**Supermarket delivery robot: product brief**

**Who and why**
- Fleet operators equip supermarkets with robots that carry bagged goods from the packing area to the customer. Staff now walk these trips with trolleys.
- The product is a wheeled indoor robot with three open trays and a touch screen, which also shows promotions.
- Volume: 600 a year.

**Carrying**
- 10 kg on each tray, 30 kg in all.
- Each tray takes a bag or basket standing on 280 x 420 mm and 260 mm tall.

**Size and mass**
- At most 580 mm wide, 870 mm long and 1,400 mm high.
- Turns round in a clear aisle of 1.0 m.
- At most 65 kg empty.

**Driving**
- 1.2 m/s, fully loaded.
- Climbs and holds on a 5 degree ramp, and crosses 10 mm thresholds.
- Works 10 hours on one charge.

**Safety**
- Finds its own way among shoppers, trolleys, overhanging shelves and stair edges.
- An emergency stop works without software. It halts the loaded robot from full speed within 0.8 m on a level floor.
- One person can push the robot away when it is switched off.

**Surroundings**
- Indoors, smooth tiles, IP20.
- Trolleys and shoes knock the base.
- Half a litre spilt from a tray must not reach the electronics.
- People lean on or strike the controls with up to 100 N.

**Fits with**
- The operators' charging dock, which the robot enters nose first. Its two contacts lie 108 and 141 mm above the floor and give 29.2 V at 5 A. The on-board supply is 25.6 V nominal.
- A cable charger serves a robot that is flat away from its dock.

**Service**
- Battery and fuses are reached with the robot standing on its wheels.

---

**What the robot must push, hold and carry**

I allow 55 kg empty, so 85 kg loaded. On 5 degrees the slope takes 73 N, rolling resistance (0.02) 17 N and a start at 0.5 m/s² 42 N. That is 132 N, or 66 N at each of two driven wheels.

**1. Drive wheels in the middle, castors at the corners**

The 1.0 m aisle decides this. The head's lower edge is the foremost point, 405 mm ahead of the middle. With the axle in the middle, the head's corners sweep a circle of about 830 mm. With the driven wheels in the rear castor row, 240 mm further back, the nose alone would sweep 2 x 645 = 1,290 mm. So the wheels stand at mid-length, 430 mm apart, with castors at ±145 and ±240 mm.

**2. The frame stands on the castors and the drive wheels are sprung**

Six wheels on a rigid frame fail at the foot of a ramp: the middle pair would hang 240/2 x tan 5° = 10.5 mm in the air. Each drive wheel therefore trails on a milled aluminium carrier, 120 mm behind a 12 mm pin. Swinging 6.7 degrees each way gives 14 mm at the wheel. Rubber pads end the travel.

The spring is 23 mm shorter than when free. At 7.8 N/mm it gives 179 N, which is 112 N at the tyre. The weight of wheel and carrier brings that to about 143 N. Driving forward adds half the traction, so the ramp start needs a friction of 66 / (143 + 33) = 0.38. Backward it needs 66 / (143 - 33) = 0.60, so the robot should climb forward. A stiffer spring would grip better but take weight off the castors that keep the tall body upright.

**3. Hub motors, without a reducer**

| At each wheel | Needed | Given |
|---|---|---|
| Torque on the ramp | 66 N x 0.07 m = 4.6 N m | 8.5 rated, 25.5 peak |
| Speed | 1.2 / (π x 0.14) = 2.7 turns/s, 164 rpm | 164 rpm |
| Brake on the ramp | 73 x 0.07 / 2 = 2.6 N m | 4 N m |
| Axle, carrying half the robot | 417 N x 52.5 mm / 314 mm³ = 70 MPa | steel |

A geared motor reaching inward would have only 52 mm between carrier and battery. The hub motor keeps motor, encoder, bearings and brake in line with the wheel. A clamp on the axle's 12 mm flats takes the reaction torque.

**4. Trays between a front column and two rear posts**

Four corner posts would stand in the way of bags loaded from the side. A single column would carry 3 x 100 N x 0.29 m = 87 N m at its foot. I use two uprights close together in front and two posts 194 mm apart behind. All four are one 50 x 25 aluminium extrusion with screw ports.

The tray plates are 3 mm aluminium. Flat, one would sag about 5 mm under 100 N at mid-span (524 mm), so its long sides are turned up 12 mm. The trays are 306 mm apart, which leaves 294 mm above the lips for goods.

**5. Plates carry the load and shells cover them**

Tray load runs through the uprights to a 6 mm aluminium upper plate, then by four bent supports to the middle plate, and by steel bridges to the castors. Battery, power board and wheel driver lie low on a 4 mm steel bottom plate. Its edge follows 1 mm behind the skirt's wall and takes the kicks.

**6. One open slot for the main eye**

A scanner up on the column would look over a trolley's low frame. I put the lidar in a 26 mm slot between base and deck, at the front, where 270 degrees stay free. The supports stand in the blind quarter. A depth camera looks up for shelves, a second looks down at the floor ahead, and four cliff sensors look through the bottom plate.

**7. Spills stay on the deck**

The deck under the lowest tray is a closed dish. Its hatch sits on a rim 20 mm above the dish's floor. About 850 cm² x 11 mm holds 0.9 litre before it runs off over the sides.

**8. Power and stop**

The load is 46 W for electronics, relays and held brakes, and 26 W for driving. A 25.6 V, 30 Ah pack, used to 95%, gives 768 x 0.95 / 72 = 10.1 h.

One contact of the stop button breaks the drive supply's relay. The other breaks the driver's enable and the brake coils. Springs then close the brakes. A second, momentary button opens them from the pack, so that a switched-off robot can be pushed.

**Bought parts**
- Hub motors, castors, battery, wheel driver, computer, lidar, cameras, cliff sensors.
- 10.1 inch touch screen with its board, speaker, buttons, fan, connectors and fasteners.

**How the pieces are made, at 600 robots a year**
- Large shells and tray liners: ABS, vacuum formed and routed. Injection moulds of this size are hard to repay at this volume. Walls need draft, and fixings are bonded in as blocks.
- Plates, brackets, trays and battery holders: laser cut, and bent where needed. Bend radii equal the sheet's thickness.
- Posts and spine: extruded, sawn, drilled and tapped.
- Carriers milled, pivot cheeks sawn and reamed in pairs, pillars turned.
- Post collars moulded, camera holder printed.

**Cables**
- Motor leads leave through the hollow axles and loop up beside the battery, with slack for the swing.
- A trunk rises behind the lidar through rubber grommets and runs between the front uprights to the head.
- The front skirt's leads end in one connector, on a harness with 200 mm to spare.

**Assembly**
1. Cheeks, pillars and cliff sensors on the bottom plate, then the carriers with their motors.
2. Battery, driver and power board.
3. Middle plate with lidar and castor bridges, then springs, castors, computer and controller.
4. Rim and slot liner.
5. Upper plate with its uprights, then the deck lowered over them.
6. Head and column shells, then the front skirt and the rear skirt.
7. Trays, from the bottom up.

**Service**
- Two screws in the tail free the rear skirt. This uncovers the two that hold the front one, for fuses and lidar.
- The battery slides out at the rear once the driver and the cradle's end are out and the straps are slackened.

**Check against the brief**

The model that follows still lacks the faster motors, the wider and heavier base with its larger battery, the switch strips, the speed monitor for ramps and the tyres chosen for wet tiles, all named below; all five hold up its release.

| Target | Verdict |
|---|---|
| 580 x 870 x 1,400 mm | met: about 522 x 785 x 1,258 |
| Turn in 1.0 m | met: about 0.83 m |
| 65 kg empty | estimated at 48 to 55 kg; to be weighed |
| 10 kg a tray | plate met: 43 MPa at the lips' edges at mid-span, where 5052-H32 yields at about 160; brackets and joints to be tested |
| Bag 280 x 420 x 260 mm | met: flat floor 316 x 478, 294 high |
| 1.2 m/s | the motors' 164 rpm give just 1.2 m/s on a new tyre, with no margin, and less on a worn one, so faster motors must be ordered; to be tested |
| 5 degree ramp | torque and brakes met; grip to be tested |
| 10 mm threshold | 14 mm of wheel travel; from a standstill the front castors, under about 274 N, need a push of 274 x 25.5/27.5 = 254 N, a friction of 0.61, so the robot must meet it rolling; to be tested |
| 10 h | 10.1 h calculated, with almost no margin, and 9.7 h with the heavier base unless the battery grows as below; to be tested |
| Finding its way | the cliff sensors look only 338 - 210 = 128 mm ahead of the front castors' wheels, and stopping from full speed takes 0.54 m, so the floor camera must spot stair edges first, and reversing must be held to 0.5 m/s; to be tested |
| Stop in 0.8 m | 114 N / 85 kg gives 0.54 m once the brakes close; to be tested |
| Pushed by hand when off | about 15 N estimated; to be tested |
| Half a litre spilt | the dish holds 0.9 litre on the level; spills on a ramp and splashes at the post and bracket openings to be tested |
| 100 N on the controls | missed at the release button on the head's flank, where about 75 N sideways tips the empty robot by estimate, until the base is changed as below and has passed a tipping test; head bracket 77 MPa (yields at 235), spine about 15 MPa (170); bezel, foot joints, the shells round the buttons and tipping backward at the stop button to be tested |
| Dock and cable | met: contacts at 108 and 141 mm, and a socket in the flank; the nose's switch strip, once added, to be tried at the dock |
| IP20 | to be tested |
| Knocks on the base | the bottom plate backs the skirt only 32 to 36 mm above the floor; trolley blows on the 3 mm wall above it to be tested |
| Service on its wheels | both skirts come off with the robot standing; reach to the driver's inner screws and the fuses to be tested |

**Weak spots and what they call for**
- Pushed sideways at the top tray, the empty robot goes over at about 90 N by estimate. Wider castor rows would help, but the skirt limits them. So the skirt must be widened to the full 580 mm, with the castors 29 mm further out on each side, and the base made heavier up to the 65 kg, partly by a larger battery, as 95 kg loaded would otherwise run for only 730 / 75 = 9.7 h. The release button would then take about 75 x 174/145 x 65/55 = 106 N, which a tipping test must confirm, and grip, braking and running time must be worked out again for 95 kg.
- Down a 5 degree ramp only 114 - 73 = 41 N is left to slow 85 kg, and from full speed the brakes alone need about 1.5 m. The computer's map must therefore mark every ramp, and the robot must slow to 0.7 m/s before it drives down. The brakes then need 0.7² / (2 x 41/85) = 0.51 m. This limit rests on software alone, so a speed monitor apart from the computer must open the stop button's circuits if the robot heads downhill any faster.
- Full braking needs a friction of 0.5, which a wet floor may not give. The tyres must be chosen by braking tests on wet tiles.
- There is no bumper switch. Contact is avoided by the sensors alone. Switch strips on the head's lower edge and the skirt's nose and tail, clear of the dock's face, must break both circuits of the stop button when touched. From full speed the robot still rolls on 0.54 m after that, so the computer must also hold it to 0.5 m/s while anything that isn't on its map is within 1.5 m ahead. From that speed the brakes need 0.5² / (2 x 114/85) = 0.09 m. The strips' wiring has still to be worked out: the front skirt's connector has no way free, and the rear skirt has no leads.

design.py (build123d, millimetres) builds the pieces and their assembly, and ends with product, the parts list, where each made piece names the folder of its shop programs. Its other words: bodies: what moves as one, the first standing still; joins: how the copies of a body hold; joints: a tree, each at 0 in the pose drawn; stops: copies that meet at the end of a range; rolls: how it runs on the floor; springs: their two ends; cables: drawn only; order: each copy with the way it comes from, and how far; show: about six seconds of the product at work; along: threaded on before the wire is fixed; carries: the load of its use; yearly: how many are made in a year; spec: the ratings, loads, sizes and flows of such a product; drives: what moves each axis; tools: tool points with their payload. Part 1 of 4:

FILE: design.py
"""Three-tray indoor delivery robot. The front is -y, its left is +x, and the drive axle lies across y = 0."""

import functools
import math
from itertools import accumulate

from build123d import *


# ---------------------------------------------------------------- skin
WALL, EDGE_R = 3, 6  # formed ABS shells
SEAM = 0.3  # a shell stops this short of its neighbour
FLAT = 52  # half width of the straight part of nose, tail and column
BASE_HALF, BASE_REACH, BASE_FULL = 256, 376, (0.76, 0.73)
SKIRT_Z0, SKIRT_Z1, SKIRT_BELLY_Z = 28, 173, 110
SKIRT_BULGE, SKIRT_TUCK = 4, 7
SKIRT_FLARE = 0.8  # at the seam, for draft
RIM_INSET, RIM_Z, RIM_OPENING = 30, 198, (300, 630, 110)
LINER_INSET, LINER_WALL = 34, 3
ISLAND, ISLAND_R, ISLAND_Z, ISLAND_DRAFT = [(78, -197), (142, -133), (142, 277)], 25, 222, 8  # keeps 270 degrees free for the lidar
PAN_INSET, PAN_Z, CREASE_Z = 40, 227, 256
PAN_OPENING, PAN_OPENING_Y = (250, 464, 30), 38
NECK_Z, PARTING_Y = 400, -310

# Sections: z, tilt, half width, y of the widest line, reach to the front, reach to the rear, fullness across,
# fullness to the front, fullness to the rear, draft of the front half, draft of the rear half
BASE_ROW = (CREASE_Z, 0, BASE_HALF, 0, BASE_REACH, BASE_REACH, *BASE_FULL, BASE_FULL[1], 0, 0)
DECK_ROWS = [
    BASE_ROW,
    (272, 0, 244, -55, 316, 419, 0.77, 0.76, 0.79, 0, 0),
    (286, 0, 229, -130, 236, 482, 0.77, 0.76, 0.85, 0, 0),
    (300, 0, 206, -200, 161, 539, 0.76, 0.75, 0.90, 0, 0),
    (318, 0, 176, -256, 99, 574, 0.73, 0.72, 0.90, 0, 0),
    (342, 0, 148, -289, 59, 584, 0.68, 0.67, 0.90, 0, 0),
    (370, 0, 129, -304, 38, 588, 0.63, 0.62, 0.90, 0, 0),
    (NECK_Z, 0, 118, PARTING_Y, 27, 584, 0.60, 0.60, 0.90, 2, -2),
]
HEAD_TILT, HEAD_Z = 51, 1192  # the plane under the bezel crosses the parting at this height
COLUMN_FRONT, COLUMN_REAR = 24, 28
COLUMN_ROWS = [
    (NECK_Z, 0, 118, PARTING_Y, 27, COLUMN_REAR, 0.60, 0.60, 0.45, 2, 42),
    (428, 0, 112, PARTING_Y, COLUMN_FRONT, COLUMN_REAR, 0.60, 0.60, 0.45, 2, 42),
    (480, 0, 106, PARTING_Y, COLUMN_FRONT, COLUMN_REAR, 0.60, 0.60, 0.45, 2, 42),
    (600, 0, 102, PARTING_Y, COLUMN_FRONT, COLUMN_REAR, 0.60, 0.60, 0.45, 2, 42),
    (800, 0, 104, PARTING_Y, COLUMN_FRONT, COLUMN_REAR, 0.60, 0.60, 0.45, 2, 42),
    (980, 0, 108, PARTING_Y, COLUMN_FRONT, COLUMN_REAR, 0.60, 0.60, 0.45, 2, 42),
    (1022, 9, 113, PARTING_Y, 28, 29, 0.62, 0.62, 0.45, 4, 40),
    (1068, 24, 122, PARTING_Y, 47, 32, 0.68, 0.66, 0.45, 10, 34),
    (1110, 36, 134, PARTING_Y, 80, 40, 0.75, 0.71, 0.45, 11, 24),
    (1152, 45, 143, PARTING_Y, 115, 56, 0.84, 0.78, 0.46, 10, 11),
    (HEAD_Z, HEAD_TILT, 148, PARTING_Y, 138, 78, 0.90, 0.83, 0.50, 10, -4),
]
# The back of the column runs down into the deck
HEEL_ROWS = [
    (275, 0, 142, -312, 10, 32.6, 0.60, 0.60, 0.45, 0, 42),
    (340, 0, 127, -312, 10, 31.3, 0.60, 0.60, 0.45, 0, 42),
    (NECK_Z + 20, 0, 112.5, -312, 10, 29.7, 0.60, 0.60, 0.45, 0, 42),
]
# The hollow of the deck from the side: y, z and the radius there
SCOOP = [(-313, 430, 0), (-297, 282, 70), (-70, 269, 1500), (120, 271, 900), (420, 307, 0)]
DISH_Z, DISH_HALF, DISH_Y, DISH_R, DISH_SLOPE = 259, 172, (-150, 210), 70, 30
COAMING, COAMING_Z, COAMING_DRAFT, COAMING_R = (116, 300, 25), 279, 10, 7  # its top is 9 above where a full dish spills over the deck's sides
HATCH, HATCH_T, HATCH_OPENING = (112, 296, 23), 1.5, (90, 246, 12)  # lets a hand in to computer, controller and fan
DISH_MID = sum(DISH_Y) / 2

BEZEL_T, BEZEL_PROUD, BEZEL_EDGE_R = 10, 0.5, 2
GLASS_T, GLASS_INSET, GLASS_PLAY = 2, 3, 0.2
SCREEN_V, ACTIVE_AREA, LCD = -39, (217, 136), (229, 149, 4.5)  # 10.1 inch panel, down the slope from the parting
LCD_OPENING = (232, 152, 4)
PILL_Z, PILL_H, PILL_W, GLOW_W, PILL_PLAY = 687, 448, 94, 3.5, 0.15
PANEL_T, GUIDE_T, GUIDE_FLANGE, GUIDE_LEDGE = 2, 8, 4.5, 9
GRILLE_Z, GRILLE_H, GRILLE_W, GRILLE_PITCH, GRILLE_HOLE = 557, 122, 50, 5.8, 3.6
CAMERA_Z, CAMERA_D = 964, 15
CAMERA_TILT, CAMERA_FIELD, CAMERA_BODY = 45, (60, 45), (30, 14, 8)  # it sees the floor from 0.4 to 2.3 m ahead
SNOUT, SNOUT_AT, OPTICS_D, OPTICS_PITCH = (10, 4.5, 13), (0.3, 2), 3, 5  # lens and emitter stand side by side in the hole's mouth
HOLDER, HOLDER_UP, HOLDER_SPIGOT, HOLDER_PLAY = (30, 30, 13), 2, 2.5, 0.2
BUTTON_TRAVEL = 2.5
BUTTON_HOLE, STOP_AT, POWER_AT = 19.2, 0.833, 0.73  # shares of the way up the column and round the skirt's corner
STOP_LIFT, STOP_GRIP, POWER_GRIP = 1.95, 3.0, 3.5  # heads and nuts seat on curved walls
RELEASE_AT, RELEASE_LIFT, RELEASE_GRIP = (0.9, 0.2), 0.37, 3.4  # up the column and round its corner, on the head's right flank
SOCKET_AT, SOCKET_HOLE, SOCKET_SEAT, SOCKET_NUT_OUT = 0.35, 16.2, 3.15, 1.1  # GX16 for a cable charger, in the skirt's right flank
LAMP_D, LAMP_DROP = 5, 20
WINDOW, WINDOW_T, WINDOW_SUNK, WINDOW_UP, EYE_X, EYE_D = (84, 22), 2, 1, 18, 27.5, 8
WINDOW_PLAY, WINDOW_BLEND, CONTACT_PLAY = 0.1, 2, 0.5
CONTACT, CONTACT_R, CONTACT_Z, CONTACT_PITCH, CONTACT_SCREW_X = (42, 10, 12), 3, 124.5, 33, 13

# ---------------------------------------------------------------- behind the seams
BLOCK, BLOCK_PLAY = 20, 0.4  # square ABS bar
BONDS = {0.2: 0.1, 0.55: 0.25, 0.92: 0.2}  # share of the way round a corner: the adhesive's thickness there, under a flat face on the curved wall
SKIRT_BLOCK_L, SKIRT_BLOCK_MITRE, SKIRT_BLOCK_SUNK, SKIRT_BLOCK_AT = 24, 12, 3.42, (0.17, 1)
RIM_BLOCK_L = 18
CREASE_BLOCK, CREASE_SET_BACK = (20, 15, 8), {-1: 2.8, 1: 4.1}  # the deck leans in further at the rear
TONGUE, TONGUE_R, TONGUE_HOLE, TONGUE_ZS, TONGUE_SUNK = (50, 24, 5), 3, 14, (154, 60), (2.88, 3)
TAIL_SCREW_X, TAIL_SUNK = 35, 3.1
SKIRT_BRACKET_T, SKIRT_BRACKET_W, SKIRT_BRACKET_TOE, SKIRT_BRACKET_HOLES = 3, 30, 6.5, (8, 63)
RIB_T, RIB_ZS, RIB_PLAY = 5, (520, 800), 0.1  # the column is as wide at one height as at the other
FORMER_T, FORMER_W, FORMER_PLAY = 8, 220, (1.3, 3)  # play in front, where the walls lean, and at the rear
CHIN_Z, CHIN_BLOCK_L, CHIN_BLOCK_MITRE = 1040, 30, 31

# ---------------------------------------------------------------- trays and uprights
TRAY_ZS = [317 + 306 * k for k in range(3)]
TRAY_Y, TRAY_W, TRAY_L, TRAY_R, TRAY_T, TRAY_LIP, TRAY_LIP_SLANT = -6, 384, 546, 85, 3, 12, 10
MAT_WALL, MAT_H, MAT_DRAFT, MAT_BEAD, MAT_SLOPE = 2, 9, 15, 19, 25
UPRIGHT, UPRIGHT_R, UPRIGHT_WALL = (50, 25), 6, 2.5
RIB, PORT_X, PORT_BOSS, PORT_TAP_DEPTH = (12, 6.5), 18.5, 10, 22
POST_X, POST_FACE, POST_TOP, CAP_T = 97, 273, 940, 3
SPINE_X, SPINE_FACE, SPINE_TOP = 33, PARTING_Y + UPRIGHT[1], 1100
SPARE_Z, SPARE_D, PLUG_D, PLUG_BARB = 755, 6, 12, (0.35, 2.5, 2.6)
BRACKET_T, BRACKET_W, BRACKET_DROP, BRACKET_HOLE, BRACKET_L = 4, 20, 15, 17, 27
BRACKET_WINDOW, HEEL_WINDOW, HEEL_WINDOW_AT, HEEL_WINDOW_TILT = (24, 29, 3), (26, 34, 4), (-281, 305), 30
COLLAR_H, COLLAR_FLARE, COLLAR_WALL, COLLAR_PLAY, COLLAR_FRONT = 34, 11, 1.6, 0.2, 2
FOOT_T, FOOT_W, FOOT_L, FOOT_H, FOOT_HOLES, FOOT_ZS = 3, 40, 40, 46, (11, 28), (20, 36)
COLUMN_BLOCK_ZS, INSERT_HOLE = (440, 950), 5
HEAD_BRACKET_T, HEAD_PLATE, HEAD_LEG_W, HEAD_LEG_Z, HEAD_SCREW_ZS = 3, (266, 76, 22), 116, 1028, (1060, 1085)
BEZEL_SCREWS = [(side * 124, v) for side in (1, -1) for v in (-32, -58)]
HMI, HMI_Z, HMI_HOLES, HMI_SPACER, HMI_SOCKETS = (100, 56), 1143, (90, 46), 6, (20, 34, 14)
SPEAKER, STRIP, STRIP_X, ANTENNA_AT = (46, 110, 14), (8, 400, 2), 45, (40, 55)
TRUNK_CLIP, TRUNK_CLIP_ZS = (15.6, 22, 10, 1), (300, 720, 1030)

# ---------------------------------------------------------------- chassis
BOTTOM_INSET, BOTTOM_Z, BOTTOM_T = 10, 32, 4  # its edge lies 1 behind the skirt's, and takes the kicks
MIDDLE, MIDDLE_Z, PLATE_T = (400, 640, 90), 159, 6
UPPER, UPPER_Z, UPPER_OPENING = (400, 650, 145), PAN_Z + WALL, (240, 240, 15)
BOTTOM_TOP, MIDDLE_TOP, UPPER_TOP = BOTTOM_Z + BOTTOM_T, MIDDLE_Z + PLATE_T, UPPER_Z + PLATE_T
PILLAR_D, PILLAR_L, PILLAR_AT, END_TAP_DEPTH = 16, MIDDLE_Z - BOTTOM_TOP, (87, 176), 16  # the battery passes between the pillars
TOMMY_HOLE = 6  # a bar holds the pillar against its screws
CLEAR = {3: 3.4, 4: 4.5, 5: 5.5, 6: 6.6, 8: 9}  # clearance holes by screw size
CLINCH = {5: (6.4, 8.7, 2), 8: (10.5, 12.7, 5.5)}  # self-clinching nuts: hole, body, its height
SUNK_HEAD, SUNK_BY = 9, 0.2  # ISO 10642 M4, and how far it lies under the face

TYRE_D, TYRE_W, TRACK = 140, 46, 430
AXLE_Z, AXLE_D, AXLE_FLATS, AXLE_BORE = TYRE_D / 2, 17, 12, 7.5  # hub motor axle, 12 across flats
DRUM_D, STATOR_D, STATOR_W, HUB_BEARING = 122, 108, 22, (17, 35, 10)  # bearing 6003
HUB_BEARING_ZS = (-20, 10)
BRAKE_D, BRAKE_ZS, BRAKE_DISC_D, BRAKE_DISC_ZS = 72, (-50, -26.5), 62, (-32, -29)
WHEEL_NOTCHES = {187: 140, 124: 90}  # from x outward: width, for tyre and carrier; open to the side, so that a motor slides out of its clamp

CASTOR_AT, CASTOR_OPENING, CASTOR_MOUTH, CASTOR_MOUTH_ANGLE = (145, 240), 146, 96, 17  # a castor sweeps 136
CASTOR_D, CASTOR_W, CASTOR_H, CASTOR_TRAIL = 75, 25, 100, 30
CASTOR_PLATE, CASTOR_HOLES, CASTOR_T, CASTOR_HUB, CASTOR_RACE, CASTOR_BOLT = (77, 67), (61.5, 51.5), 2.5, 32, (50, 9), 8
BRIDGE_T, BRIDGE_W, BRIDGE_SPAN, BRIDGE_L, BRIDGE_HOLES = 3, 86, 74, 126, (36, 104)

# The frame stands on all four castors. Each drive wheel trails on a sprung carrier, which presses it down with 143 N, +-3 N a mm;
# driving forward adds half the tractive force to that
CARRIER_X, PIVOT_Y, PIVOT_Z, PIN = 145, -120, 60, (12, 60)
CARRIER, CARRIER_YS, CARRIER_Z = (35, 40), (-164, 25), 47
SADDLE_W, CLAMP, CLAMP_SCREW_Y, CLAMP_GAP, CLAMP_TAP_DEPTH = 50, (35, 48, 10), 16, 0.5, 16
BUSH, BUSH_FLANGE, BUSH_PLAY, END_PLAY = (12, 14, 12), (20, 1), 0.05, 0.3  # flanged plain bush, in a reamed H7
SPRING_Y, SPRING_D, SPRING_WIRE, SPRING_COILS, SPRING_FREE = -45, 28, 3.2, 9, 106  # 7.8 N a mm, 179 N as fitted
SPRING_SEAT, SPRING_HOLE, SPRING_COVER, SPRING_COVER_T, SPRING_SCREW_Y = (29, 5), 30, (32, 62, 6), 3, 22
CHEEK, CHEEK_SCREW_Y, DOWEL, SET_SCREW = (12, 35), 11, (5, 12), (5, 10)
BUMP_PAD, BUMP_PAD_YS = (30, 30, 6), (-93, -150)
SWING = 6.7  # degrees to either pad, 14 mm at the wheel; the foot or crest of a 5 degree ramp takes 11, a threshold 13
CARRIER_FOOT = CARRIER_Z - AXLE_Z  # from the axle
CARRIER_TOP = CARRIER_FOOT + CARRIER[1]
SPRING_Z = CARRIER_Z + CARRIER[1] - SPRING_SEAT[1]
SPRING_L = MIDDLE_TOP - SPRING_Z
CHEEK_X = CARRIER[0] / 2 + BUSH_FLANGE[1] + END_PLAY + CHEEK[0] / 2

BATTERY, PAD, CRADLE_T, CRADLE_W, CRADLE_H = (150, 260, 105), (140, 30, 3), 2, 200, 30
STRAP_Y, STRAP_HOLE_X, FOAM, FOAM_SQUEEZE, BATTERY_PLAY = 95, 91, (*PAD[:2], 5), 0.3, 0.5
CRADLE_END_W, CRADLE_END_FOOT, CRADLE_END_HOLES = 120, 26, (40, 16)
CRADLE_END_Y, STRAP_H = BATTERY[1] / 2 + BATTERY_PLAY, PAD[2] + BATTERY[2] + FOAM[2] * (1 - FOAM_SQUEEZE)
BATTERY_Z = BOTTOM_TOP + CRADLE_T + PAD[2]
STRAP_SIDE = BATTERY[0] / 2 + BATTERY_PLAY + CRADLE_T
LEAD_D, LEAD_X, LEAD_Z, LEAD_LOOP_Y, TIE_MOUNT = 7, 86, 128, -56, (19, 19, 4)
SUPPORT_T, SUPPORT_L, SUPPORT_FLANGE, SUPPORT_HOLES, SUPPORT_VENT = 2.5, 60, 25, (20, 16), 12
SUPPORT_AT = [(52, -155), (85, 230)]
PAN_SCREWS = [(side * 165, y) for side in (1, -1) for y in (-150, 0, 150)]
LINER_SCREWS = PAN_SCREWS + [(side * 100, y) for side in (1, -1) for y in (-312, 312)]
DECK_SCREWS = [(side * 30, DISH_MID + y) for side in (1, -1) for y in (-134, 134)]
TRUNK_Y, TRUNK_HOLE, GROMMET = 160, 30, (24, 36, 2)
INSULATOR, INSULATOR_BOND, TERMINAL_L, TERMINAL_HOLE = (78, 46, 12), 0.6, 20, 7
SKIRT_PLUG, SKIRT_PLUG_AT, SKIRT_PLUG_BOND, SKIRT_PLUG_NOSE = (24, 18, 11.6), (-26, 80), 0.15, 8  # 8 ways at 4.2 pitch, behind the nose
SKIRT_TIES, SKIRT_TIE_SUNK, HARNESS_TIE = ((0.88, 1), (POWER_AT, -1), (0.53, -1)), (3.4, 3.5, 3.4), (-66, -318)  # share of the way round the corner, and hand
LUG, LUG_L = (3.2, 6, 0.8), 14  # ring terminal M3
DEPTH_CAMERA, DEPTH_CAMERA_R, DEPTH_SCREW_X, DEPTH_SCREW_UP = (66, 17, 12), 4, 20, 3
SEAT, SEAT_R, SEAT_PLAY, SEAT_SLOT = (100, 28, 15), 3, 0.2, (16, 9)
CLIFF, CLIFF_AT, CLIFF_EYE, CLIFF_HOLE, CLIFF_EAR = (14, 14, 12), (100, 338), 10, 10.4, (13, 3)  # the battery passes between the rear pair
LIDAR_Y, LIDAR_D, LIDAR_OPENING, LIDAR_HOLES, LIDAR_TOP = -275, 52, 56, (70, 40), 223
LIDAR_FLANGE, LIDAR_CASE_TOP, LIDAR_SOCKET, LIDAR_WELL = 3, 193, (15, 179), (56, 104, 2)  # it hangs under the middle plate, and drops out with its plug in
LIDAR_Z = MIDDLE_Z - LIDAR_FLANGE
COMPUTER, COMPUTER_AT, COMPUTER_HOLES = (110, 150, 42), (58, 35), (96, 170)
DRIVER, DRIVER_Y, DRIVER_HOLES = (97, 150, 31), 240, (70, 138)
FAN, FAN_AT, FAN_BORE, FAN_HOLES = (50, 15), (-65, 115), 47, 40
PCB_T, PCB_LIFT, PCB_HOLE, PCB_R = 1.6, 10, 3.2, 3
POWER_BOARD, POWER_BOARD_AT, POWER_BOARD_HOLES = (120, 150), (0, -228), (110, 140)
FUSE_AT, FUSE_PEG = (-17, 46), 2.4
POWER_PLUGS = {"battery": (-26, 64), "drive": (26, 64), "skirt": (-31, -9), "brakes": (53, -46), "release": (33, -67),
               "stop": (3, -67), "computer": (16, -67), "screen": (-10, -67), "control": (-32, -67)}
CONTROL_BOARD, CONTROL_BOARD_AT, CONTROL_BOARD_HOLES = (70, 90), (-72, -25), (60, 80)
CONTROL_PLUGS = {"supply": (12, -39), "light": (-12, -39), "left front": (-26, -22), "right front": (-26, -11), "left rear": (-26, 0),
                 "right rear": (-26, 11), "serial": (24, -22), "can": (16, 39), "battery": (3, 39), "fan": (-12, 39)}

# ---------------------------------------------------------------- charge socket, GX16 with two pins
CIRCULAR_GX_RING = 2  # pins on the circle
CIRCULAR_GX_MID = 0  # pins in the middle, 0 or 1
CIRCULAR_GX_PC = 7.6  # pins' circle
CIRCULAR_GX_PIND = 2  # pin diameter
CIRCULAR_GX_THREAD = 16  # thread, pitch 1 mm
CIRCULAR_GX_FRONT = 11.5  # from the panel's back to the front end
CIRCULAR_GX_FLANGE = 19  # flange diameter
CIRCULAR_GX_FT = 2.5  # flange thickness
CIRCULAR_GX_REAR = 16  # diameter behind the flange
CIRCULAR_GX_BACK = 7.5  # from the panel's back to the insert's end
CIRCULAR_GX_CUP = 4.5  # length of the solder cups
CIRCULAR_GX_L = 23.5  # length overall
CIRCULAR_GX_INSIDE = 13.2  # bore for the plug
CIRCULAR_GX_NUT = 18  # nut across flats
CIRCULAR_GX_NUTT = 2  # nut thickness


# ---------------------------------------------------------------- lofting
CORNER_POINTS = 11
LOW = (Align.CENTER, Align.CENTER, Align.MIN)
HIGH = (Align.CENTER, Align.CENTER, Align.MAX)


def blend(rows):
    """The run of each size through the rows, as a smooth function of s = 0 to 1 that never overshoots them."""
    steps = [math.hypot(b[0] - a[0], max(abs(v - u) for u, v in zip(a[2:6], b[2:6])) / 2) for a, b in zip(rows, rows[1:])]
    marks = [0, *accumulate(steps)]
    rates = [[(v - u) / h for u, v in zip(a, b)] for a, b, h in zip(rows, rows[1:], steps)]
    slopes = [rates[0], *([2 * p * q / (p + q) if p * q > 0 else 0 for p, q in zip(a, b)] for a, b in zip(rates, rates[1:])), rates[-1]]

    def row(s):
        k = sum(s * marks[-1] > m for m in marks[1:-1])
        h = steps[k]
        t = (s * marks[-1] - marks[k]) / h
        return [(1 + 2 * t) * (1 - t) ** 2 * a + t * (1 - t) ** 2 * h * p + t * t * (3 - 2 * t) * b + t * t * (t - 1) * h * q
                for a, b, p, q in zip(rows[k], rows[k + 1], slopes[k], slopes[k + 1])]
    return row


def corner(row, side, t):
    """A point of a section's left front (side -1) or rear (1) corner, from its widest line (t = 0) to its straight part (1);
    below 0 it runs straight on."""
    z, tilt, half, mid, front, rear, across, full_front, full_rear, lean_front, lean_rear = row
    reach, full, lean = (front, full_front, lean_front) if side < 0 else (rear, full_rear, lean_rear)
    poles = [(half, 0), (half - math.tan(math.radians(lean)) * full * reach, full * reach), (FLAT + across * (half - FLAT), reach), (FLAT, reach)]
    shares = [(1 - t) ** 3, 3 * t * (1 - t) ** 2, 3 * t * t * (1 - t), t ** 3] if t > -0.001 else [1 - 3 * t, 3 * t, 0, 0]
    x, v = (sum(w * p[i] for w, p in zip(shares, poles)) for i in (0, 1))
    return Vector(x, mid + side * v * math.cos(math.radians(tilt)), z + side * v * math.sin(math.radians(tilt)))


def surface(row, side, s, t):
    """The point of a lofted skin, its outward normal, and the way it runs upward."""
    up = (corner(row(s + 1e-4), side, t) - corner(row(s - 1e-4), side, t)).normalized()
    along = corner(row(s), side, t + 1e-4) - corner(row(s), side, t - 1e-4)
    return corner(row(s), side, t), along.normalized().cross(up).normalized() * side, up


def loop(*corners):
    """A closed symmetric outline from the points of one corner (shut by a line) or of a front and a rear one."""
    across = lambda p: Vector(-p.X, p.Y, p.Z)
    spline = lambda points: Edge.make_spline(points, parameters=list(range(len(points))))
    edges = []
    for points in corners:
        points = [corners[0][0], *points[1:]]
        edges += [spline(points), Edge.make_line(points[-1], across(points[-1])), spline([across(p) for p in points[::-1]])]
    if len(corners) == 1:
        edges.append(Edge.make_line(across(corners[0][0]), corners[0][0]))
    return Wire(edges)


def skin(rows, sides, count, wall=0, over=(0, 0), start=0):
    """A solid lofted through the rows, whole or one half. wall: the room inside. over: how far it runs on past each end;
    start: where a half begins, below 0 to run past the parting."""
    row, rings = blend(rows), []
    stations = [(k / (count - 1), None) for k in range(count)]
    for end, s, way in ((0, 0, -1), (-1, 1, 1)):
        if over[s] < WALL:
            stations[end] = (s, way * over[s])
        else:
            stations.insert(s * len(stations), (s, way * over[s]))
    for s, beyond in stations:
        corners = []
        plane = Plane((0, row(s)[3], row(s)[0])).rotated((row(s)[1], 0, 0))
        for side in sides:
            corners.append([])
            for i in range(CORNER_POINTS):
                point, normal, up = surface(row, side, s, start + (1 - start) * i / (CORNER_POINTS - 1))
                point -= normal * wall
                if beyond is not None:
                    point += up * ((beyond - plane.to_local_coords(point).Z) / up.dot(plane.z_dir))
                corners[-1].append(point)
        rings.append(loop(*corners))
    return Solid.make_loft(rings)


def outline(row, inset, z, sides=(-1, 1), flare=0):
    """A section laid flat at height z and drawn in by inset all round; flare widens it at its widest line."""
    row, corners = (z, 0, row[2], 0, *row[4:]), []
    for side in sides:
        turns = [i / (CORNER_POINTS - 1) for i in range(CORNER_POINTS)]
        ways = [(corner(row, side, t + 1e-4) - corner(row, side, t - 1e-4)).normalized() for t in turns]
        corners.append([corner(row, side, t) - Vector(w.Y, -w.X, 0) * side * (inset if t else inset - flare) for t, w in zip(turns, ways)])
    return loop(*corners)


def base_outline(inset, z, **more):
    return outline(BASE_ROW, inset, z, **more)


def head_plate(inset, z0, z1):
    """The head's outline as a flat plate."""
    return Solid.extrude(Face(outline(COLUMN_ROWS[-1], inset, z0)), (0, 0, z1 - z0))


def strip(points, thickness):
    """The side view (y, z) of bent sheet, from the corners of its middle line; the inside radius is one thickness."""
    with BuildSketch(Plane.YZ) as side:
        with BuildLine():
            FilletPolyline(*points, radius=1.5 * thickness)
        trace(line_width=thickness)
    return side.sketch


def ring(inside, outside, height):
    with BuildPart() as part:
        Cylinder(outside / 2, height, align=LOW)
        Hole(inside / 2)
    return part.part


def four(x, y):
    """Left front, left rear, right front, right rear."""
    return [(x, -y), (x, y), (-x, -y), (-x, y)]


def grid(size, at=(0, 0)):
    return [(at[0] + x, at[1] + y) for x, y in four(size[0] / 2, size[1] / 2)]


def facing(point, normal):
    """A place on a face: z points out of it, and x lies level."""
    return Plane(point, x_dir=Vector(0, 0, 1).cross(normal), z_dir=normal).location


# ---------------------------------------------------------------- places
FLIP, FRONTWARD, REARWARD, HALF_TURN = Rot(180, 0, 0), Rot(90, 0, 0), Rot(-90, 0, 0), Rot(0, 0, 180)
HEAD = Location((0, PARTING_Y, HEAD_Z), (HEAD_TILT, 0, 0))
FACE_Y = PARTING_Y - COLUMN_FRONT
PILL = Pos(0, FACE_Y, PILL_Z) * FRONTWARD
STOP = Pos(-FLAT, 0, 0) * facing(*surface(blend(COLUMN_ROWS), -1, STOP_AT, 1)[:2])
RELEASE = facing(*[Vector(-v.X, v.Y, v.Z) for v in surface(blend(COLUMN_ROWS), -1, *RELEASE_AT)[:2]])
RIM_SLOPE = math.degrees(math.atan2(RIM_Z - SKIRT_Z1, RIM_INSET))
RIM_WINDOW = Location((0, -BASE_REACH, SKIRT_Z1), (RIM_SLOPE, 0, 0)) * Pos(0, WINDOW_UP, 0)
SEAT_FACE = RIM_WINDOW * Pos(0, 0, -WALL)
SHELF = SEAT_FACE * Pos(0, 0, -DEPTH_CAMERA[2] - SEAT_PLAY)
CAMERA_HOLE = Pos(0, FACE_Y + WALL, CAMERA_Z) * FRONTWARD
LENS_FACE = Pos(0, *SNOUT_AT) * Rot(CAMERA_TILT, 0, 0)  # in the holder


def skirt_inset(z):
    edge, drop = (SKIRT_Z1, SKIRT_BULGE) if z > SKIRT_BELLY_Z else (SKIRT_Z0, SKIRT_BULGE + SKIRT_TUCK)
    return drop * ((z - SKIRT_BELLY_Z) / (edge - SKIRT_BELLY_Z)) ** 2 - SKIRT_BULGE


def skirt_lean(z):
    return math.degrees(math.atan(skirt_inset(z + 0.5) - skirt_inset(z - 0.5)))


def on_base(t, z, inset, hand=1, end=-1):
    """An upright place inside the base's outline, a share t of the way from its side to its nose or tail."""
    point, way = corner(BASE_ROW, end, t), corner(BASE_ROW, end, t + 1e-4) - corner(BASE_ROW, end, t - 1e-4)
    normal = Vector(hand * way.Y, -way.X, 0).normalized() * end
    return facing(Vector(hand * point.X, point.Y, z) - normal * inset, normal)


def on_skirt(t, z, hand=1, end=-1):
    return on_base(t, z, skirt_inset(z), hand, end)


def behind_skirt(z, turn, depth=0):
    """A place that leans with the skirt, so deep behind its outside, in the middle of its nose (turn 0), left (90), tail (180) or right (270)."""
    lean, reach = skirt_lean(z), BASE_HALF if turn % 180 else BASE_REACH
    return Rot(0, 0, turn) * Pos(0, skirt_inset(z) + depth / math.cos(math.radians(lean)) - reach, z) * Rot(90 - lean, 0, 0)


QUARTERS = [(hand, end) for end in (-1, 1) for hand in (1, -1)]
POWER, LAMP = on_skirt(POWER_AT, SKIRT_BELLY_Z), on_skirt(POWER_AT, SKIRT_BELLY_Z - LAMP_DROP)
SOCKET = on_skirt(SOCKET_AT, SKIRT_BELLY_Z, -1)
SOCKET_FLANGE = SOCKET * Pos(0, 0, -SOCKET_SEAT)
PLUG_MOUTH = behind_skirt(SKIRT_PLUG_AT[1], 0, WALL + SKIRT_PLUG_BOND) * Pos(SKIRT_PLUG_AT[0], 0, 0) * FLIP
# On the rear battery strap's flanks, on the bottom plate's nose, and in the front skirt, which keep its leads off the castors
TIES = [Pos(side * STRAP_SIDE, STRAP_Y, LEAD_Z) * Rot(0, side * 90, 0) for side in (1, -1)] + [Pos(*HARNESS_TIE, BOTTOM_TOP) * Rot(0, 0, 90)]
TIES += [on_skirt(t, SKIRT_BELLY_Z, hand) * Pos(0, 0, -sunk) * FLIP * Rot(0, 0, 90) for (t, hand), sunk in zip(SKIRT_TIES, SKIRT_TIE_SUNK)]
CONTACT_FACE = behind_skirt(CONTACT_Z, 0) * Pos(0, 0, -WALL - INSULATOR_BOND - INSULATOR[2])
CONTACTS = [CONTACT_FACE * Pos(0, side * CONTACT_PITCH / 2, INSULATOR[2]) for side in (1, -1)]
SKIRT_BLOCKS = [on_skirt(t, BOTTOM_TOP + BLOCK / 2, *quarter) * Pos(0, 0, -SKIRT_BLOCK_SUNK - SKIRT_BLOCK_L) for quarter in QUARTERS for t in SKIRT_BLOCK_AT]
RIM_BLOCK_INSET = WALL + BLOCK_PLAY + BLOCK / 2
RIM_BLOCK_Z = SKIRT_Z1 + RIM_BLOCK_INSET * math.tan(math.radians(RIM_SLOPE)) - RIM_BLOCK_L
RIM_BLOCKS = [on_base(t, RIM_BLOCK_Z - (WALL + bond) / math.cos(math.radians(RIM_SLOPE)), RIM_BLOCK_INSET, *quarter) * REARWARD
              for quarter in QUARTERS for t, bond in BONDS.items()]
PAN_SLOPE = math.degrees(math.atan2(CREASE_Z - PAN_Z, PAN_INSET))
CREASE_BLOCKS = [on_base(t, CREASE_Z, 0, hand, end) * Rot(90 - PAN_SLOPE, 0, 0) * Pos(0, -CREASE_SET_BACK[end] - CREASE_BLOCK[1] / 2, -WALL - bond) * FLIP
                 for hand, end in QUARTERS for t, bond in BONDS.items()]
# The upper tongues are bonded in the front skirt and the lower ones in the rear skirt; x points to the free end
TONGUES = [behind_skirt(z, turn, sunk + TONGUE[2]) * Rot(0, 0, spin)
           for z, sunk, spins in zip(TONGUE_ZS, TONGUE_SUNK, ((0, 180), (180, 0))) for turn, spin in zip((90, 270), spins)]
SIDE_LEGS = [place * Pos(TONGUE_HOLE, 0, 0) for place in TONGUES[:2]]
TAIL_LEGS = [behind_skirt(TONGUE_ZS[0], 180, TAIL_SUNK) * Pos(side * TAIL_SCREW_X, 0, 0) for side in (1, -1)]
TAIL_SCREWS = [place * Pos(0, 0, TAIL_SUNK) for place in TAIL_LEGS]
SKIRT_BRACKETS = [Pos(leg.position.X, leg.position.Y, MIDDLE_TOP) * Rot(0, 0, turn) for leg, turn in zip(SIDE_LEGS + TAIL_LEGS, (90, 270, 180, 180))]
SIDES = [Pos(0, 0, AXLE_Z), HALF_TURN * Pos(0, 0, AXLE_Z)]  # left, right
HUBS = [side * Pos(TRACK / 2, 0, 0) * Rot(0, 90, 0) for side in SIDES]
CARRIERS = [Pos(side * CARRIER_X, 0, AXLE_Z) for side in (1, -1)]
PIVOT = Pos(0, PIVOT_Y, PIVOT_Z - AXLE_Z)  # in a carrier
ACROSS = [Rot(0, 90, 0), Rot(0, -90, 0)]
CHEEKS = [Pos(side * CARRIER_X + x, PIVOT_Y, BOTTOM_TOP) * HALF_TURN for side in (1, -1) for x in (CHEEK_X, -CHEEK_X)]
CASTORS = [Pos(x, y, CASTOR_H) for x, y in four(*CASTOR_AT)]
CLIFFS = [Pos(x, y, BOTTOM_TOP) * Rot(0, 0, 0 if x > 0 else 180) for x, y in four(*CLIFF_AT)]
SUPPORTS = [Pos(side * x, y, MIDDLE_TOP) for x, y in SUPPORT_AT for side in (1, -1)]
POSTS = [Pos(side * POST_X, POST_FACE, 0) for side in (1, -1)]  # on the face that looks at the trays
SPINES = [Pos(side * SPINE_X, SPINE_FACE, 0) * HALF_TURN for side in (1, -1)]
UPRIGHTS = POSTS + SPINES
HEEL_WINDOWS = [Pos(side * SPINE_X, *HEEL_WINDOW_AT) * Rot(HEEL_WINDOW_TILT - 90, 0, 0) for side in (1, -1)]
DECK_SLOPE = (SCOOP[-1][1] - SCOOP[-2][1]) / (SCOOP[-1][0] - SCOOP[-2][0])
COLLAR_Z = SCOOP[-2][1] + DECK_SLOPE * (POST_FACE + UPRIGHT[1] / 2 - SCOOP[-2][0])


def spots(places, points):
    """Where points (x, y) of several placed pieces lie in plan."""
    return [tuple((place * Pos(*point)).position)[:2] for place in places for point in points]


PORTS = spots(UPRIGHTS, [(side * PORT_X, UPRIGHT[1] / 2) for side in (1, -1)])
FOOT_SCREWS = spots(UPRIGHTS, [(side * FOOT_HOLES[0], -FOOT_HOLES[1]) for side in (1, -1)])
SUPPORT_FEET = spots(SUPPORTS, [(side * SUPPORT_HOLES[0], SUPPORT_HOLES[1]) for side in (1, -1)])
SUPPORT_HEADS = spots(SUPPORTS, [(side * SUPPORT_HOLES[0], -SUPPORT_HOLES[1]) for side in (1, -1)])
BRIDGE_SCREWS = spots(CASTORS, grid(BRIDGE_HOLES))
SPRINGS = spots(CARRIERS, [(0, SPRING_Y)])
SPRING_SCREWS = spots(CARRIERS, [(0, SPRING_Y + side * SPRING_SCREW_Y) for side in (1, -1)])
DOWELS = spots(CHEEKS, [(0, 0)])
ROD_FEET = four(*PILLAR_AT) + spots(CHEEKS, [(0, CHEEK_SCREW_Y), (0, -CHEEK_SCREW_Y)])
ROD_HEADS = four(*PILLAR_AT) + DOWELS
SKIRT_BRACKET_SCREWS = spots(SKIRT_BRACKETS, [(side * SKIRT_BRACKET_HOLES[0], SKIRT_BRACKET_HOLES[1]) for side in (1, -1)])
CLIFF_SCREWS = spots(CLIFFS, [(CLIFF_EAR[0], 0)])
CRADLE_SCREWS = [(side * CRADLE_END_HOLES[0], CRADLE_END_Y + CRADLE_END_HOLES[1]) for side in (1, -1)]
TRAY_SCREWS = spots(UPRIGHTS, [(0, -BRACKET_HOLE)])


# ---------------------------------------------------------------- shells
def skirt_body(wall=0, z0=SKIRT_Z0, z1=SKIRT_Z1 - SEAM):
    """The front half of the skirt, as a solid."""
    levels = [z0 + (z1 - z0) * k / 10 for k in range(11)]
    slope = lambda z: skirt_inset(z + 0.5) - skirt_inset(z - 0.5)
    return Solid.make_loft([base_outline(skirt_inset(z) + wall * math.hypot(1, slope(z)), z, sides=(-1,), flare=SKIRT_FLARE) for z in levels])


@functools.cache
def skirt_shell():
    with BuildPart() as skirt:
        add(skirt_body())
        add(skirt_body(WALL, SKIRT_Z0 - 1, SKIRT_Z1 + 1), mode=Mode.SUBTRACT)
        split(bisect_by=Plane.XZ.offset(SEAM), keep=Keep.TOP)
    return skirt.part


def make_rear_skirt():
    with BuildPart() as skirt:
        add(skirt_shell())
        with Locations(*[HALF_TURN * place for place in TAIL_SCREWS]):
            Cylinder(CLEAR[4] / 2, 4 * WALL, mode=Mode.SUBTRACT)
    return skirt.part


CONTACT_OPENING = (CONTACT[0] + 2 * CONTACT_PLAY, CONTACT[1] + 2 * CONTACT_PLAY, CONTACT_R + CONTACT_PLAY)


def make_front_skirt():
    with BuildPart() as skirt:
        add(skirt_shell())
        with BuildSketch(*[Plane(place) for place in CONTACTS]):
            RectangleRounded(*CONTACT_OPENING)
        extrude(amount=CONTACT[2], mode=Mode.SUBTRACT)
        for place, size in ((POWER, BUTTON_HOLE), (LAMP, LAMP_D), (SOCKET, SOCKET_HOLE)):
            with Locations(place):
                Cylinder(size / 2, 4 * WALL, mode=Mode.SUBTRACT)
    return skirt.part


def base_cone(wide_z, narrow_z, inset, wall=0, past=0):
    """A body that leans in from the base's outline by inset. With a wall: the room inside, open at its wide end."""
    rise = abs(narrow_z - wide_z)
    way, shift = (narrow_z - wide_z) / rise, wall * math.hypot(inset, rise) / rise
    cone = Solid.make_loft([base_outline(shift + inset * h / rise, wide_z + way * h) for h in (-past, rise - wall)], ruled=True)
    return cone.fillet(EDGE_R - wall, cone.faces().sort_by(Axis.Z)[-1 if way > 0 else 0].edges())


def make_rim():
    with BuildPart() as rim:
        add(base_cone(SKIRT_Z1, RIM_Z, RIM_INSET))
        add(base_cone(SKIRT_Z1, RIM_Z, RIM_INSET, WALL, 1), mode=Mode.SUBTRACT)
        with BuildSketch(Plane.XY.offset(RIM_Z)):
            RectangleRounded(*RIM_OPENING)
            with Locations(*LINER_SCREWS):
                Circle(CLEAR[4] / 2)
        extrude(amount=-2 * WALL, mode=Mode.SUBTRACT)
        with BuildSketch(Plane(RIM_WINDOW)):
            SlotOverall(*[size + 2 * WINDOW_PLAY for size in WINDOW])
        extrude(amount=2 * WALL, both=True, mode=Mode.SUBTRACT)
        face = Plane(RIM_WINDOW)
        fillet([edge for edge in rim.edges(Select.LAST) if abs(face.to_local_coords(edge @ 0.5).Z) < 0.01], WINDOW_BLEND)
    return rim.part


def island(wall=0, top=ISLAND_Z):
    """The raised middle of the slot liner, which hides supports and computer."""
    with BuildPart() as part:
        with BuildSketch(Plane.XY.offset(RIM_Z + LINER_WALL - wall)) as plan:
            Polygon(*ISLAND, *[(-x, y) for x, y in ISLAND[::-1]], align=None)
            fillet(plan.vertices(), ISLAND_R)
            if wall:
                offset(amount=-wall * math.tan(math.radians(45 - ISLAND_DRAFT / 2)))
        extrude(amount=top - RIM_Z - LINER_WALL + wall, taper=ISLAND_DRAFT)
    return part.part


def make_slot_liner():
    with BuildPart() as liner:
        extrude(Face(base_outline(LINER_INSET, RIM_Z)), LINER_WALL, dir=(0, 0, 1))
        add(island())
        add(island(LINER_WALL, ISLAND_Z + 1), mode=Mode.SUBTRACT)
        with Locations((0, LIDAR_Y, RIM_Z)):
            Cylinder(LIDAR_OPENING / 2, 3 * LINER_WALL, mode=Mode.SUBTRACT)
        with Locations(*[(x, y, RIM_Z) for x, y in LINER_SCREWS]):
            Cylinder(CLEAR[4] / 2, 3 * LINER_WALL, mode=Mode.SUBTRACT)
    return liner.part


PORT_RELIEF = 13


def make_deck_pan():
    with BuildPart() as pan:
        add(base_cone(CREASE_Z, PAN_Z, PAN_INSET))
        add(base_cone(CREASE_Z, PAN_Z, PAN_INSET, WALL, 1), mode=Mode.SUBTRACT)
        split(bisect_by=Plane.XY.offset(CREASE_Z - SEAM), keep=Keep.BOTTOM)
        with BuildSketch(Plane.XY.offset(PAN_Z)):
            with Locations((0, PAN_OPENING_Y)):
                RectangleRounded(*PAN_OPENING)
            with Locations(*PAN_SCREWS):
                Circle(CLEAR[4] / 2)
            with Locations(*PORTS):
                Circle(PORT_RELIEF / 2)
        extrude(amount=2 * WALL, mode=Mode.SUBTRACT)
    return pan.part


def deck_body(wall=0, over=(0, 0)):
    """The flared deck as a solid, less the tray bay and its closed dish, which catches spills; the back of the column runs down into the bay."""
    slope, flare = math.radians(DISH_SLOPE), skin(DECK_ROWS, (-1, 1), 20, wall, over)
    with BuildPart() as body:
        add(flare)
        with BuildSketch(Plane.YZ) as side:
            Polygon(*[p[:2] for p in SCOOP], (SCOOP[-1][0], SCOOP[0][1]), align=None)
            for y, z, radius in SCOOP[1:-1]:
                fillet(side.vertices().sort_by_distance((y, z, 0))[0], radius)
            if wall:
                offset(amount=wall, kind=Kind.INTERSECTION)
        extrude(amount=2 * BASE_HALF, both=True, mode=Mode.SUBTRACT)
        flanks = body.faces().filter_by(GeomType.BSPLINE)
        bay = (body.faces() - flanks).filter_by(Plane.XY, reverse=True)
        fillet([edge for edge in bay.edges() if edge in flanks.edges()], EDGE_R - wall)
        for rise in (-wall, 45):
            out = (rise + wall / math.cos(slope)) / math.tan(slope)
            with BuildSketch(Plane.XY.offset(DISH_Z + rise)):
                with Locations((0, DISH_MID)):
                    RectangleRounded(2 * (DISH_HALF + out), DISH_Y[1] - DISH_Y[0] + 2 * out, DISH_R + out)
        loft(mode=Mode.SUBTRACT)
        inset = wall * math.tan(math.radians(45 - COAMING_DRAFT / 2))
        with BuildSketch(Plane.XY.offset(DISH_Z - wall)):
            with Locations((0, DISH_MID)):
                RectangleRounded(COAMING[0] - 2 * inset, COAMING[1] - 2 * inset, COAMING[2] - inset)
        extrude(amount=COAMING_Z - DISH_Z, taper=COAMING_DRAFT)
        levels = body.faces().filter_by(Plane.XY)
        floor, top = (min(levels, key=lambda face: abs(face.center().Z - z + wall)) for z in (DISH_Z, COAMING_Z))
        fillet(floor.inner_wires()[0].edges(), COAMING_R + wall)
        fillet(top.edges(), COAMING_R - wall)
        add(split(skin(HEEL_ROWS, (1,), 6, wall), Plane.XY.offset(NECK_Z + over[1]), Keep.BOTTOM, mode=Mode.PRIVATE))
    return body.part


POST_OPENING = (UPRIGHT[0] + 2, UPRIGHT[1] + 2, UPRIGHT_R + 1)


def make_deck():
    with BuildPart() as deck:
        add(deck_body())
        add(deck_body(WALL, (0.5, 0.5)), mode=Mode.SUBTRACT)
        with BuildSketch(Plane.XY.offset(CREASE_Z - 1)):
            with Locations(*spots(POSTS, [(0, UPRIGHT[1] / 2)])):
                RectangleRounded(*POST_OPENING)
            with Locations(*DECK_SCREWS):
                Circle(CLEAR[4] / 2)
            with Locations((0, DISH_MID)):
                RectangleRounded(*HATCH_OPENING)
        extrude(amount=TRAY_ZS[0] - CREASE_Z, mode=Mode.SUBTRACT)
        with BuildSketch(*[Plane(place) for place in HEEL_WINDOWS]):
            RectangleRounded(*HEEL_WINDOW)
        extrude(amount=16, both=True, mode=Mode.SUBTRACT)
    return deck.part


def make_hatch():
    return plate(HATCH, DISH_MID, HATCH_T, [(CLEAR[4], DECK_SCREWS)])


COLUMN_SECTIONS, RUN_OUT, RUN_PAST = 60, 6, -0.16


def column_inside(side):
    """The room in the column's front (side -1) or back (1), run out past its edges."""
    return skin(COLUMN_ROWS, (side,), COLUMN_SECTIONS, WALL, (RUN_OUT, RUN_OUT), RUN_PAST)

def make_column_front():
    with BuildPart() as shell:
        add(skin(COLUMN_ROWS, (-1,), COLUMN_SECTIONS))
        add(column_inside(-1), mode=Mode.SUBTRACT)
        split(bisect_by=Plane.XY.offset(NECK_Z + SEAM))
        with BuildSketch(Plane(PILL)):
            SlotOverall(PILL_H, PILL_W, rotation=90)
            with Locations((0, CAMERA_Z - PILL_Z)):
                Circle(CAMERA_D / 2)
        extrude(amount=2 * WALL, both=True, mode=Mode.SUBTRACT)
        with Locations(STOP, RELEASE):
            Cylinder(BUTTON_HOLE / 2, 4 * WALL, mode=Mode.SUBTRACT)
    return shell.part


BACK_WINDOWS = [(side * SPINE_X, z - (BRACKET_DROP + BRACKET_W / 2) / 2) for z in TRAY_ZS[1:] for side in (1, -1)]
BACK_SCREWS = [(side * SPINE_X, z) for z in COLUMN_BLOCK_ZS for side in (1, -1)]


def make_column_back():
    with BuildPart() as shell:
        add(skin(COLUMN_ROWS, (1,), COLUMN_SECTIONS))
        add(column_inside(1), mode=Mode.SUBTRACT)
        split(bisect_by=Plane.XY.offset(NECK_Z + SEAM))
        split(bisect_by=Plane.XZ.offset(-PARTING_Y - SEAM), keep=Keep.BOTTOM)
        with BuildSketch(Plane.XZ.offset(-SPINE_FACE)):
            with Locations(*BACK_WINDOWS):
                RectangleRounded(*BRACKET_WINDOW)
            with Locations(*BACK_SCREWS):
                Circle(CLEAR[4] / 2)
        extrude(amount=2 * WALL, both=True, mode=Mode.SUBTRACT)
    return shell.part


def make_bezel():
    """Screwed from behind, into inserts, so that it comes off with the screen in it."""
    with BuildPart() as bezel:
        add(head_plate(-BEZEL_PROUD, 0, BEZEL_T))
        fillet(bezel.edges().group_by(Axis.Z)[-1], BEZEL_EDGE_R)
        add(head_plate(GLASS_INSET - GLASS_PLAY, BEZEL_T - GLASS_T, BEZEL_T + 1), mode=Mode.SUBTRACT)
        with BuildSketch():
            with Locations((0, SCREEN_V)):
                RectangleRounded(*LCD_OPENING)
        extrude(amount=BEZEL_T, mode=Mode.SUBTRACT)
        with Locations(*[(x, v, BEZEL_T - GLASS_T) for x, v in BEZEL_SCREWS]):
            Hole(INSERT_HOLE / 2)
    return bezel.part


def pill(inset):
    """The length and width of the front panel's outline, drawn in by inset."""
    return PILL_H - 2 * inset, PILL_W - 2 * inset


def make_light_guide():
    """Opal acrylic, lit from the strips behind it: its rim is the blue line round the black panel; z = 0 is flush with the column."""
    with BuildPart() as guide:
        with BuildSketch(Plane.XY.offset(-GUIDE_T)):
            SlotOverall(*pill(-GUIDE_FLANGE), rotation=90)
        extrude(amount=GUIDE_T - WALL)
        with BuildSketch(Plane.XY.offset(-WALL)):
            SlotOverall(*pill(PILL_PLAY), rotation=90)
        extrude(amount=WALL)
        for inset, depth in ((GLOW_W, PANEL_T), (GUIDE_LEDGE, GUIDE_T)):
            with BuildSketch():
                SlotOverall(*pill(inset), rotation=90)
            extrude(amount=-depth, mode=Mode.SUBTRACT)
    return guide.part


def make_front_panel():
    cells = [((i + j % 2 / 2) * GRILLE_PITCH, j * GRILLE_PITCH * math.sqrt(3) / 2) for j in range(-12, 13) for i in range(-5, 5)]
    inside = lambda x, y: math.hypot(x, max(abs(y) - (GRILLE_H - GRILLE_W) / 2, 0)) < (GRILLE_W - GRILLE_HOLE) / 2 + 0.1
    with BuildPart() as panel:
        with BuildSketch():
            SlotOverall(*pill(GLOW_W + PILL_PLAY), rotation=90)
        extrude(amount=PANEL_T)
        with Locations(*[(x, y + GRILLE_Z - PILL_Z) for x, y in cells if inside(x, y)]):
            Hole(GRILLE_HOLE / 2)  # round holes in a honeycomb pattern
    return panel.part


def make_sensor_window():
    with BuildPart() as window:
        with BuildSketch():
            SlotOverall(*WINDOW)
            with Locations((EYE_X, 0), (-EYE_X, 0)):
                Circle(EYE_D / 2, mode=Mode.SUBTRACT)
        extrude(amount=WINDOW_T)
    return window.part


CONTACT_TAP_DEPTH = 7


def make_charging_contact():
    with BuildPart() as contact:
        with BuildSketch():
            RectangleRounded(*CONTACT[:2], CONTACT_R)
        extrude(amount=CONTACT[2])
        chamfer(contact.edges().group_by(Axis.Z)[-1], 1)
        with GridLocations(CONTACT_SCREW_X, 0, 3, 1):
            Cylinder(3 / 2, CONTACT_TAP_DEPTH, align=LOW, mode=Mode.SUBTRACT)
            Cylinder(2.5 / 2, CONTACT_TAP_DEPTH + 2, align=LOW, mode=Mode.SUBTRACT)
    return contact.part


def mitred_block(length, mitre, hole=0):
    """Square bar on z = 0; its top rises toward +y, and is bonded to a sloping wall."""
    with BuildPart() as block:
        Box(BLOCK, BLOCK, length + BLOCK, align=LOW)
        split(bisect_by=Plane.XY.offset(length).rotated((mitre, 0, 0)), keep=Keep.BOTTOM)
        if hole:
            Cylinder(hole / 2, BLOCK, align=LOW, mode=Mode.SUBTRACT)
    return block.part


def make_skirt_block():
    """The skirt stands on the bottom plate by these."""
    return mitred_block(SKIRT_BLOCK_L, SKIRT_BLOCK_MITRE)


def make_rim_block():
    """Hangs from the rim behind the skirt's top edge."""
    return mitred_block(RIM_BLOCK_L, RIM_SLOPE)


def make_chin_block():
    """Takes the blow on the stop button to the spine."""
    return mitred_block(CHIN_BLOCK_L, CHIN_BLOCK_MITRE, INSERT_HOLE)


def make_crease_block():
    """Bonded in the pan; the deck's edge drops over it."""
    with BuildPart() as block:
        Box(*CREASE_BLOCK, align=LOW)
    return block.part


def make_skirt_tongue():
    """Laps the seam between the skirts."""
    with BuildPart() as tongue:
        with BuildSketch():
            RectangleRounded(*TONGUE[:2], TONGUE_R)
        extrude(amount=TONGUE[2])
        with Locations((TONGUE_HOLE, 0, TONGUE[2])):
            CounterSinkHole(CLEAR[4] / 2, SUNK_HEAD / 2 + SUNK_BY, counter_sink_angle=90)
    return tongue.part


SPINE_SIDE = SPINE_X + UPRIGHT[0] / 2 + RIB_PLAY


def column_section(row, plays):
    """The room in the column at a level row, about the parting."""
    rows = [(z, 0, row[2], 0, *row[4:]) for z in (0, 1)]
    halves = [skin(rows, (side,), 2, WALL + play, start=RUN_PAST).faces().sort_by(Axis.Z)[0] for side, play in zip((-1, 1), plays)]
    with BuildSketch() as section:
        for half, keep in zip(halves, (Keep.TOP, Keep.BOTTOM)):
            add(split(half, Plane.XZ, keep, mode=Mode.PRIVATE))
    return section.sketch


def make_column_rib():
    """Bonded in the column's front, it bears on the spine's side, and the back's edge lies on it."""
    with BuildPart() as rib:
        with BuildSketch():
            add(column_section(next(row for row in COLUMN_ROWS if row[0] == RIB_ZS[1]), (RIB_PLAY, RIB_PLAY)))
            split(bisect_by=Plane.YZ.offset(SPINE_SIDE))
        extrude(amount=RIB_T / 2, both=True)
    return rib.part


def make_neck_former():
    """Sits on the spine, behind the seam between deck and column, and lines both up."""
    with BuildPart() as former:
        with BuildSketch():
            add(column_section(COLUMN_ROWS[0], FORMER_PLAY))
            Rectangle(FORMER_W, FORMER_W, mode=Mode.INTERSECT)
            Rectangle(2 * SPINE_SIDE, 2 * COLUMN_REAR, align=(Align.CENTER, Align.MIN), mode=Mode.SUBTRACT)
        extrude(amount=FORMER_T / 2, both=True)
    return former.part


def make_camera_seat():
    """Bonded behind the rim's slot: the window lies on its face, z = 0, and the depth camera in its pocket."""
    with BuildPart() as seat:
        with BuildSketch():
            RectangleRounded(*SEAT[:2], SEAT_R)
            with Locations((DEPTH_SCREW_X, DEPTH_SCREW_UP), (-DEPTH_SCREW_X, DEPTH_SCREW_UP)):
                Circle(CLEAR[3] / 2, mode=Mode.SUBTRACT)
            SlotOverall(*SEAT_SLOT, mode=Mode.SUBTRACT)
        extrude(amount=-SEAT[2])
        with BuildSketch():
            RectangleRounded(*[size + 2 * SEAT_PLAY for size in DEPTH_CAMERA[:2]], DEPTH_CAMERA_R + SEAT_PLAY)
        extrude(amount=-DEPTH_CAMERA[2] - SEAT_PLAY, mode=Mode.SUBTRACT)
    return seat.part


def make_camera_holder():
    """Its spigot sits in the column's hole from z = 0, the wall's inside, and is cut away for the fields of lens and emitter."""
    width, height, depth = CAMERA_BODY
    mouth = [size + 2 * HOLDER_PLAY for size in SNOUT[:2]]
    with BuildPart() as holder:
        with Locations((0, HOLDER_UP, 0)):
            Box(*HOLDER, align=HIGH)
        Cylinder(CAMERA_D / 2 - HOLDER_PLAY, HOLDER_SPIGOT, align=LOW)
        with BuildSketch(Plane(LENS_FACE)):
            SlotOverall(*mouth)
        extrude(amount=-SNOUT[2], mode=Mode.SUBTRACT)
        for reach in (0, CAMERA_D):
            with BuildSketch(Plane(LENS_FACE).offset(reach)):
                Rectangle(*[size + 2 * reach * math.tan(math.radians(angle / 2)) for size, angle in zip(mouth, CAMERA_FIELD)])
        loft(mode=Mode.SUBTRACT)
        with Locations(LENS_FACE * Pos(0, 0, -SNOUT[2])):
            Box(2 * width, height + 2 * HOLDER_PLAY, 2 * depth, align=HIGH, mode=Mode.SUBTRACT)
    return holder.part


def make_column_block():
    with BuildPart() as block:
        Box(BLOCK, BLOCK, COLUMN_FRONT - WALL, align=LOW)
        Hole(INSERT_HOLE / 2)
    return block.part


# ---------------------------------------------------------------- trays and uprights
def make_tray_plate():
    lip_x, straight = TRAY_W / 2 + 1.5 * TRAY_T, TRAY_L - 2 * TRAY_R
    with BuildPart() as tray:
        profile = strip([(-lip_x, TRAY_LIP), (-lip_x, TRAY_T / 2), (lip_x, TRAY_T / 2), (lip_x, TRAY_LIP)], TRAY_T)
        extrude(profile.rotate(Axis.Z, 90), straight / 2, both=True)
        with BuildSketch(Plane.YZ):
            for end in (1, -1):
                corners = [(end * straight / 2, 2 * TRAY_T), (end * straight / 2, TRAY_LIP), (end * (straight / 2 - TRAY_LIP_SLANT), TRAY_LIP)]
                Polygon(*corners[::end], align=None)
        extrude(amount=TRAY_W, both=True, mode=Mode.SUBTRACT)
        with BuildSketch():
            RectangleRounded(TRAY_W, TRAY_L, TRAY_R)
        extrude(amount=TRAY_T)
        with Locations(*[(x, y - TRAY_Y) for x, y in TRAY_SCREWS]):
            Hole(CLEAR[4] / 2)
    return tray.part


def liner_body(wall=0, below=0):
    """The tray liner as a solid: a floor with a rounded bead all round. With a wall: the room under it."""
    draft, slope = math.radians(MAT_DRAFT), math.radians(MAT_SLOPE)
    top, floor = MAT_H - wall, MAT_WALL - wall
    with BuildPart() as body:
        inset = wall / math.cos(draft) - below * math.tan(draft)
        with BuildSketch(Plane.XY.offset(-below)):
            RectangleRounded(TRAY_W - 2 * inset, TRAY_L - 2 * inset, TRAY_R - inset)
        extrude(amount=top + below, taper=MAT_DRAFT)
        inset = MAT_BEAD - wall * math.tan(slope / 2)
        with BuildSketch(Plane.XY.offset(top)):
            RectangleRounded(TRAY_W - 2 * inset, TRAY_L - 2 * inset, TRAY_R - inset)
        extrude(amount=floor - top, taper=90 - MAT_SLOPE, mode=Mode.SUBTRACT)
        fillet(body.faces().sort_by(Axis.Z)[-1].edges(), 5 - wall)
    return body.part


def make_tray_liner():
    with BuildPart() as liner:
        add(liner_body())
        add(liner_body(MAT_WALL, 1), mode=Mode.SUBTRACT)
    return liner.part


def make_tray_bracket():
    """Its back lies on y = 0 and its top on z = 0."""
    half = BRACKET_T / 2
    with BuildPart() as bracket:
        extrude(strip([(-BRACKET_L, -half), (-half, -half), (-half, -BRACKET_DROP - BRACKET_W / 2)], BRACKET_T), BRACKET_W / 2, both=True)
        fillet(bracket.edges().filter_by(Axis.Z).group_by(Axis.Y)[0], 4)
        fillet(bracket.edges().filter_by(Axis.Y).group_by(Axis.Z)[0], BRACKET_W / 2 - 0.5)
        with Locations(Pos(0, 0, -BRACKET_DROP) * FRONTWARD):
            Hole(CLEAR[5] / 2, BRACKET_T)
        with Locations((0, -BRACKET_HOLE, 0)):
            Hole(4 / 2)
    return bracket.part


def upright_section(port=5):
    """The one extrusion of posts and spine: a rib for screws behind the face y = 0, and two M6 ports."""
    width, depth = UPRIGHT
    with BuildSketch() as hollow:
        with Locations((0, depth / 2)):
            RectangleRounded(width - 2 * UPRIGHT_WALL, depth - 2 * UPRIGHT_WALL, UPRIGHT_R - UPRIGHT_WALL)
        RectangleRounded(RIB[0], 2 * RIB[1], 1.5, mode=Mode.SUBTRACT)
        with Locations((width / 2, depth / 2), (-width / 2, depth / 2)):
            SlotCenterToCenter(width - 2 * PORT_X, PORT_BOSS, mode=Mode.SUBTRACT)
    with BuildSketch() as section:
        with Locations((0, depth / 2)):
            RectangleRounded(width, depth, UPRIGHT_R)
        add(hollow.sketch, mode=Mode.SUBTRACT)
        with Locations((PORT_X, depth / 2), (-PORT_X, depth / 2)):
            Circle(port / 2, mode=Mode.SUBTRACT)
    return section.sketch
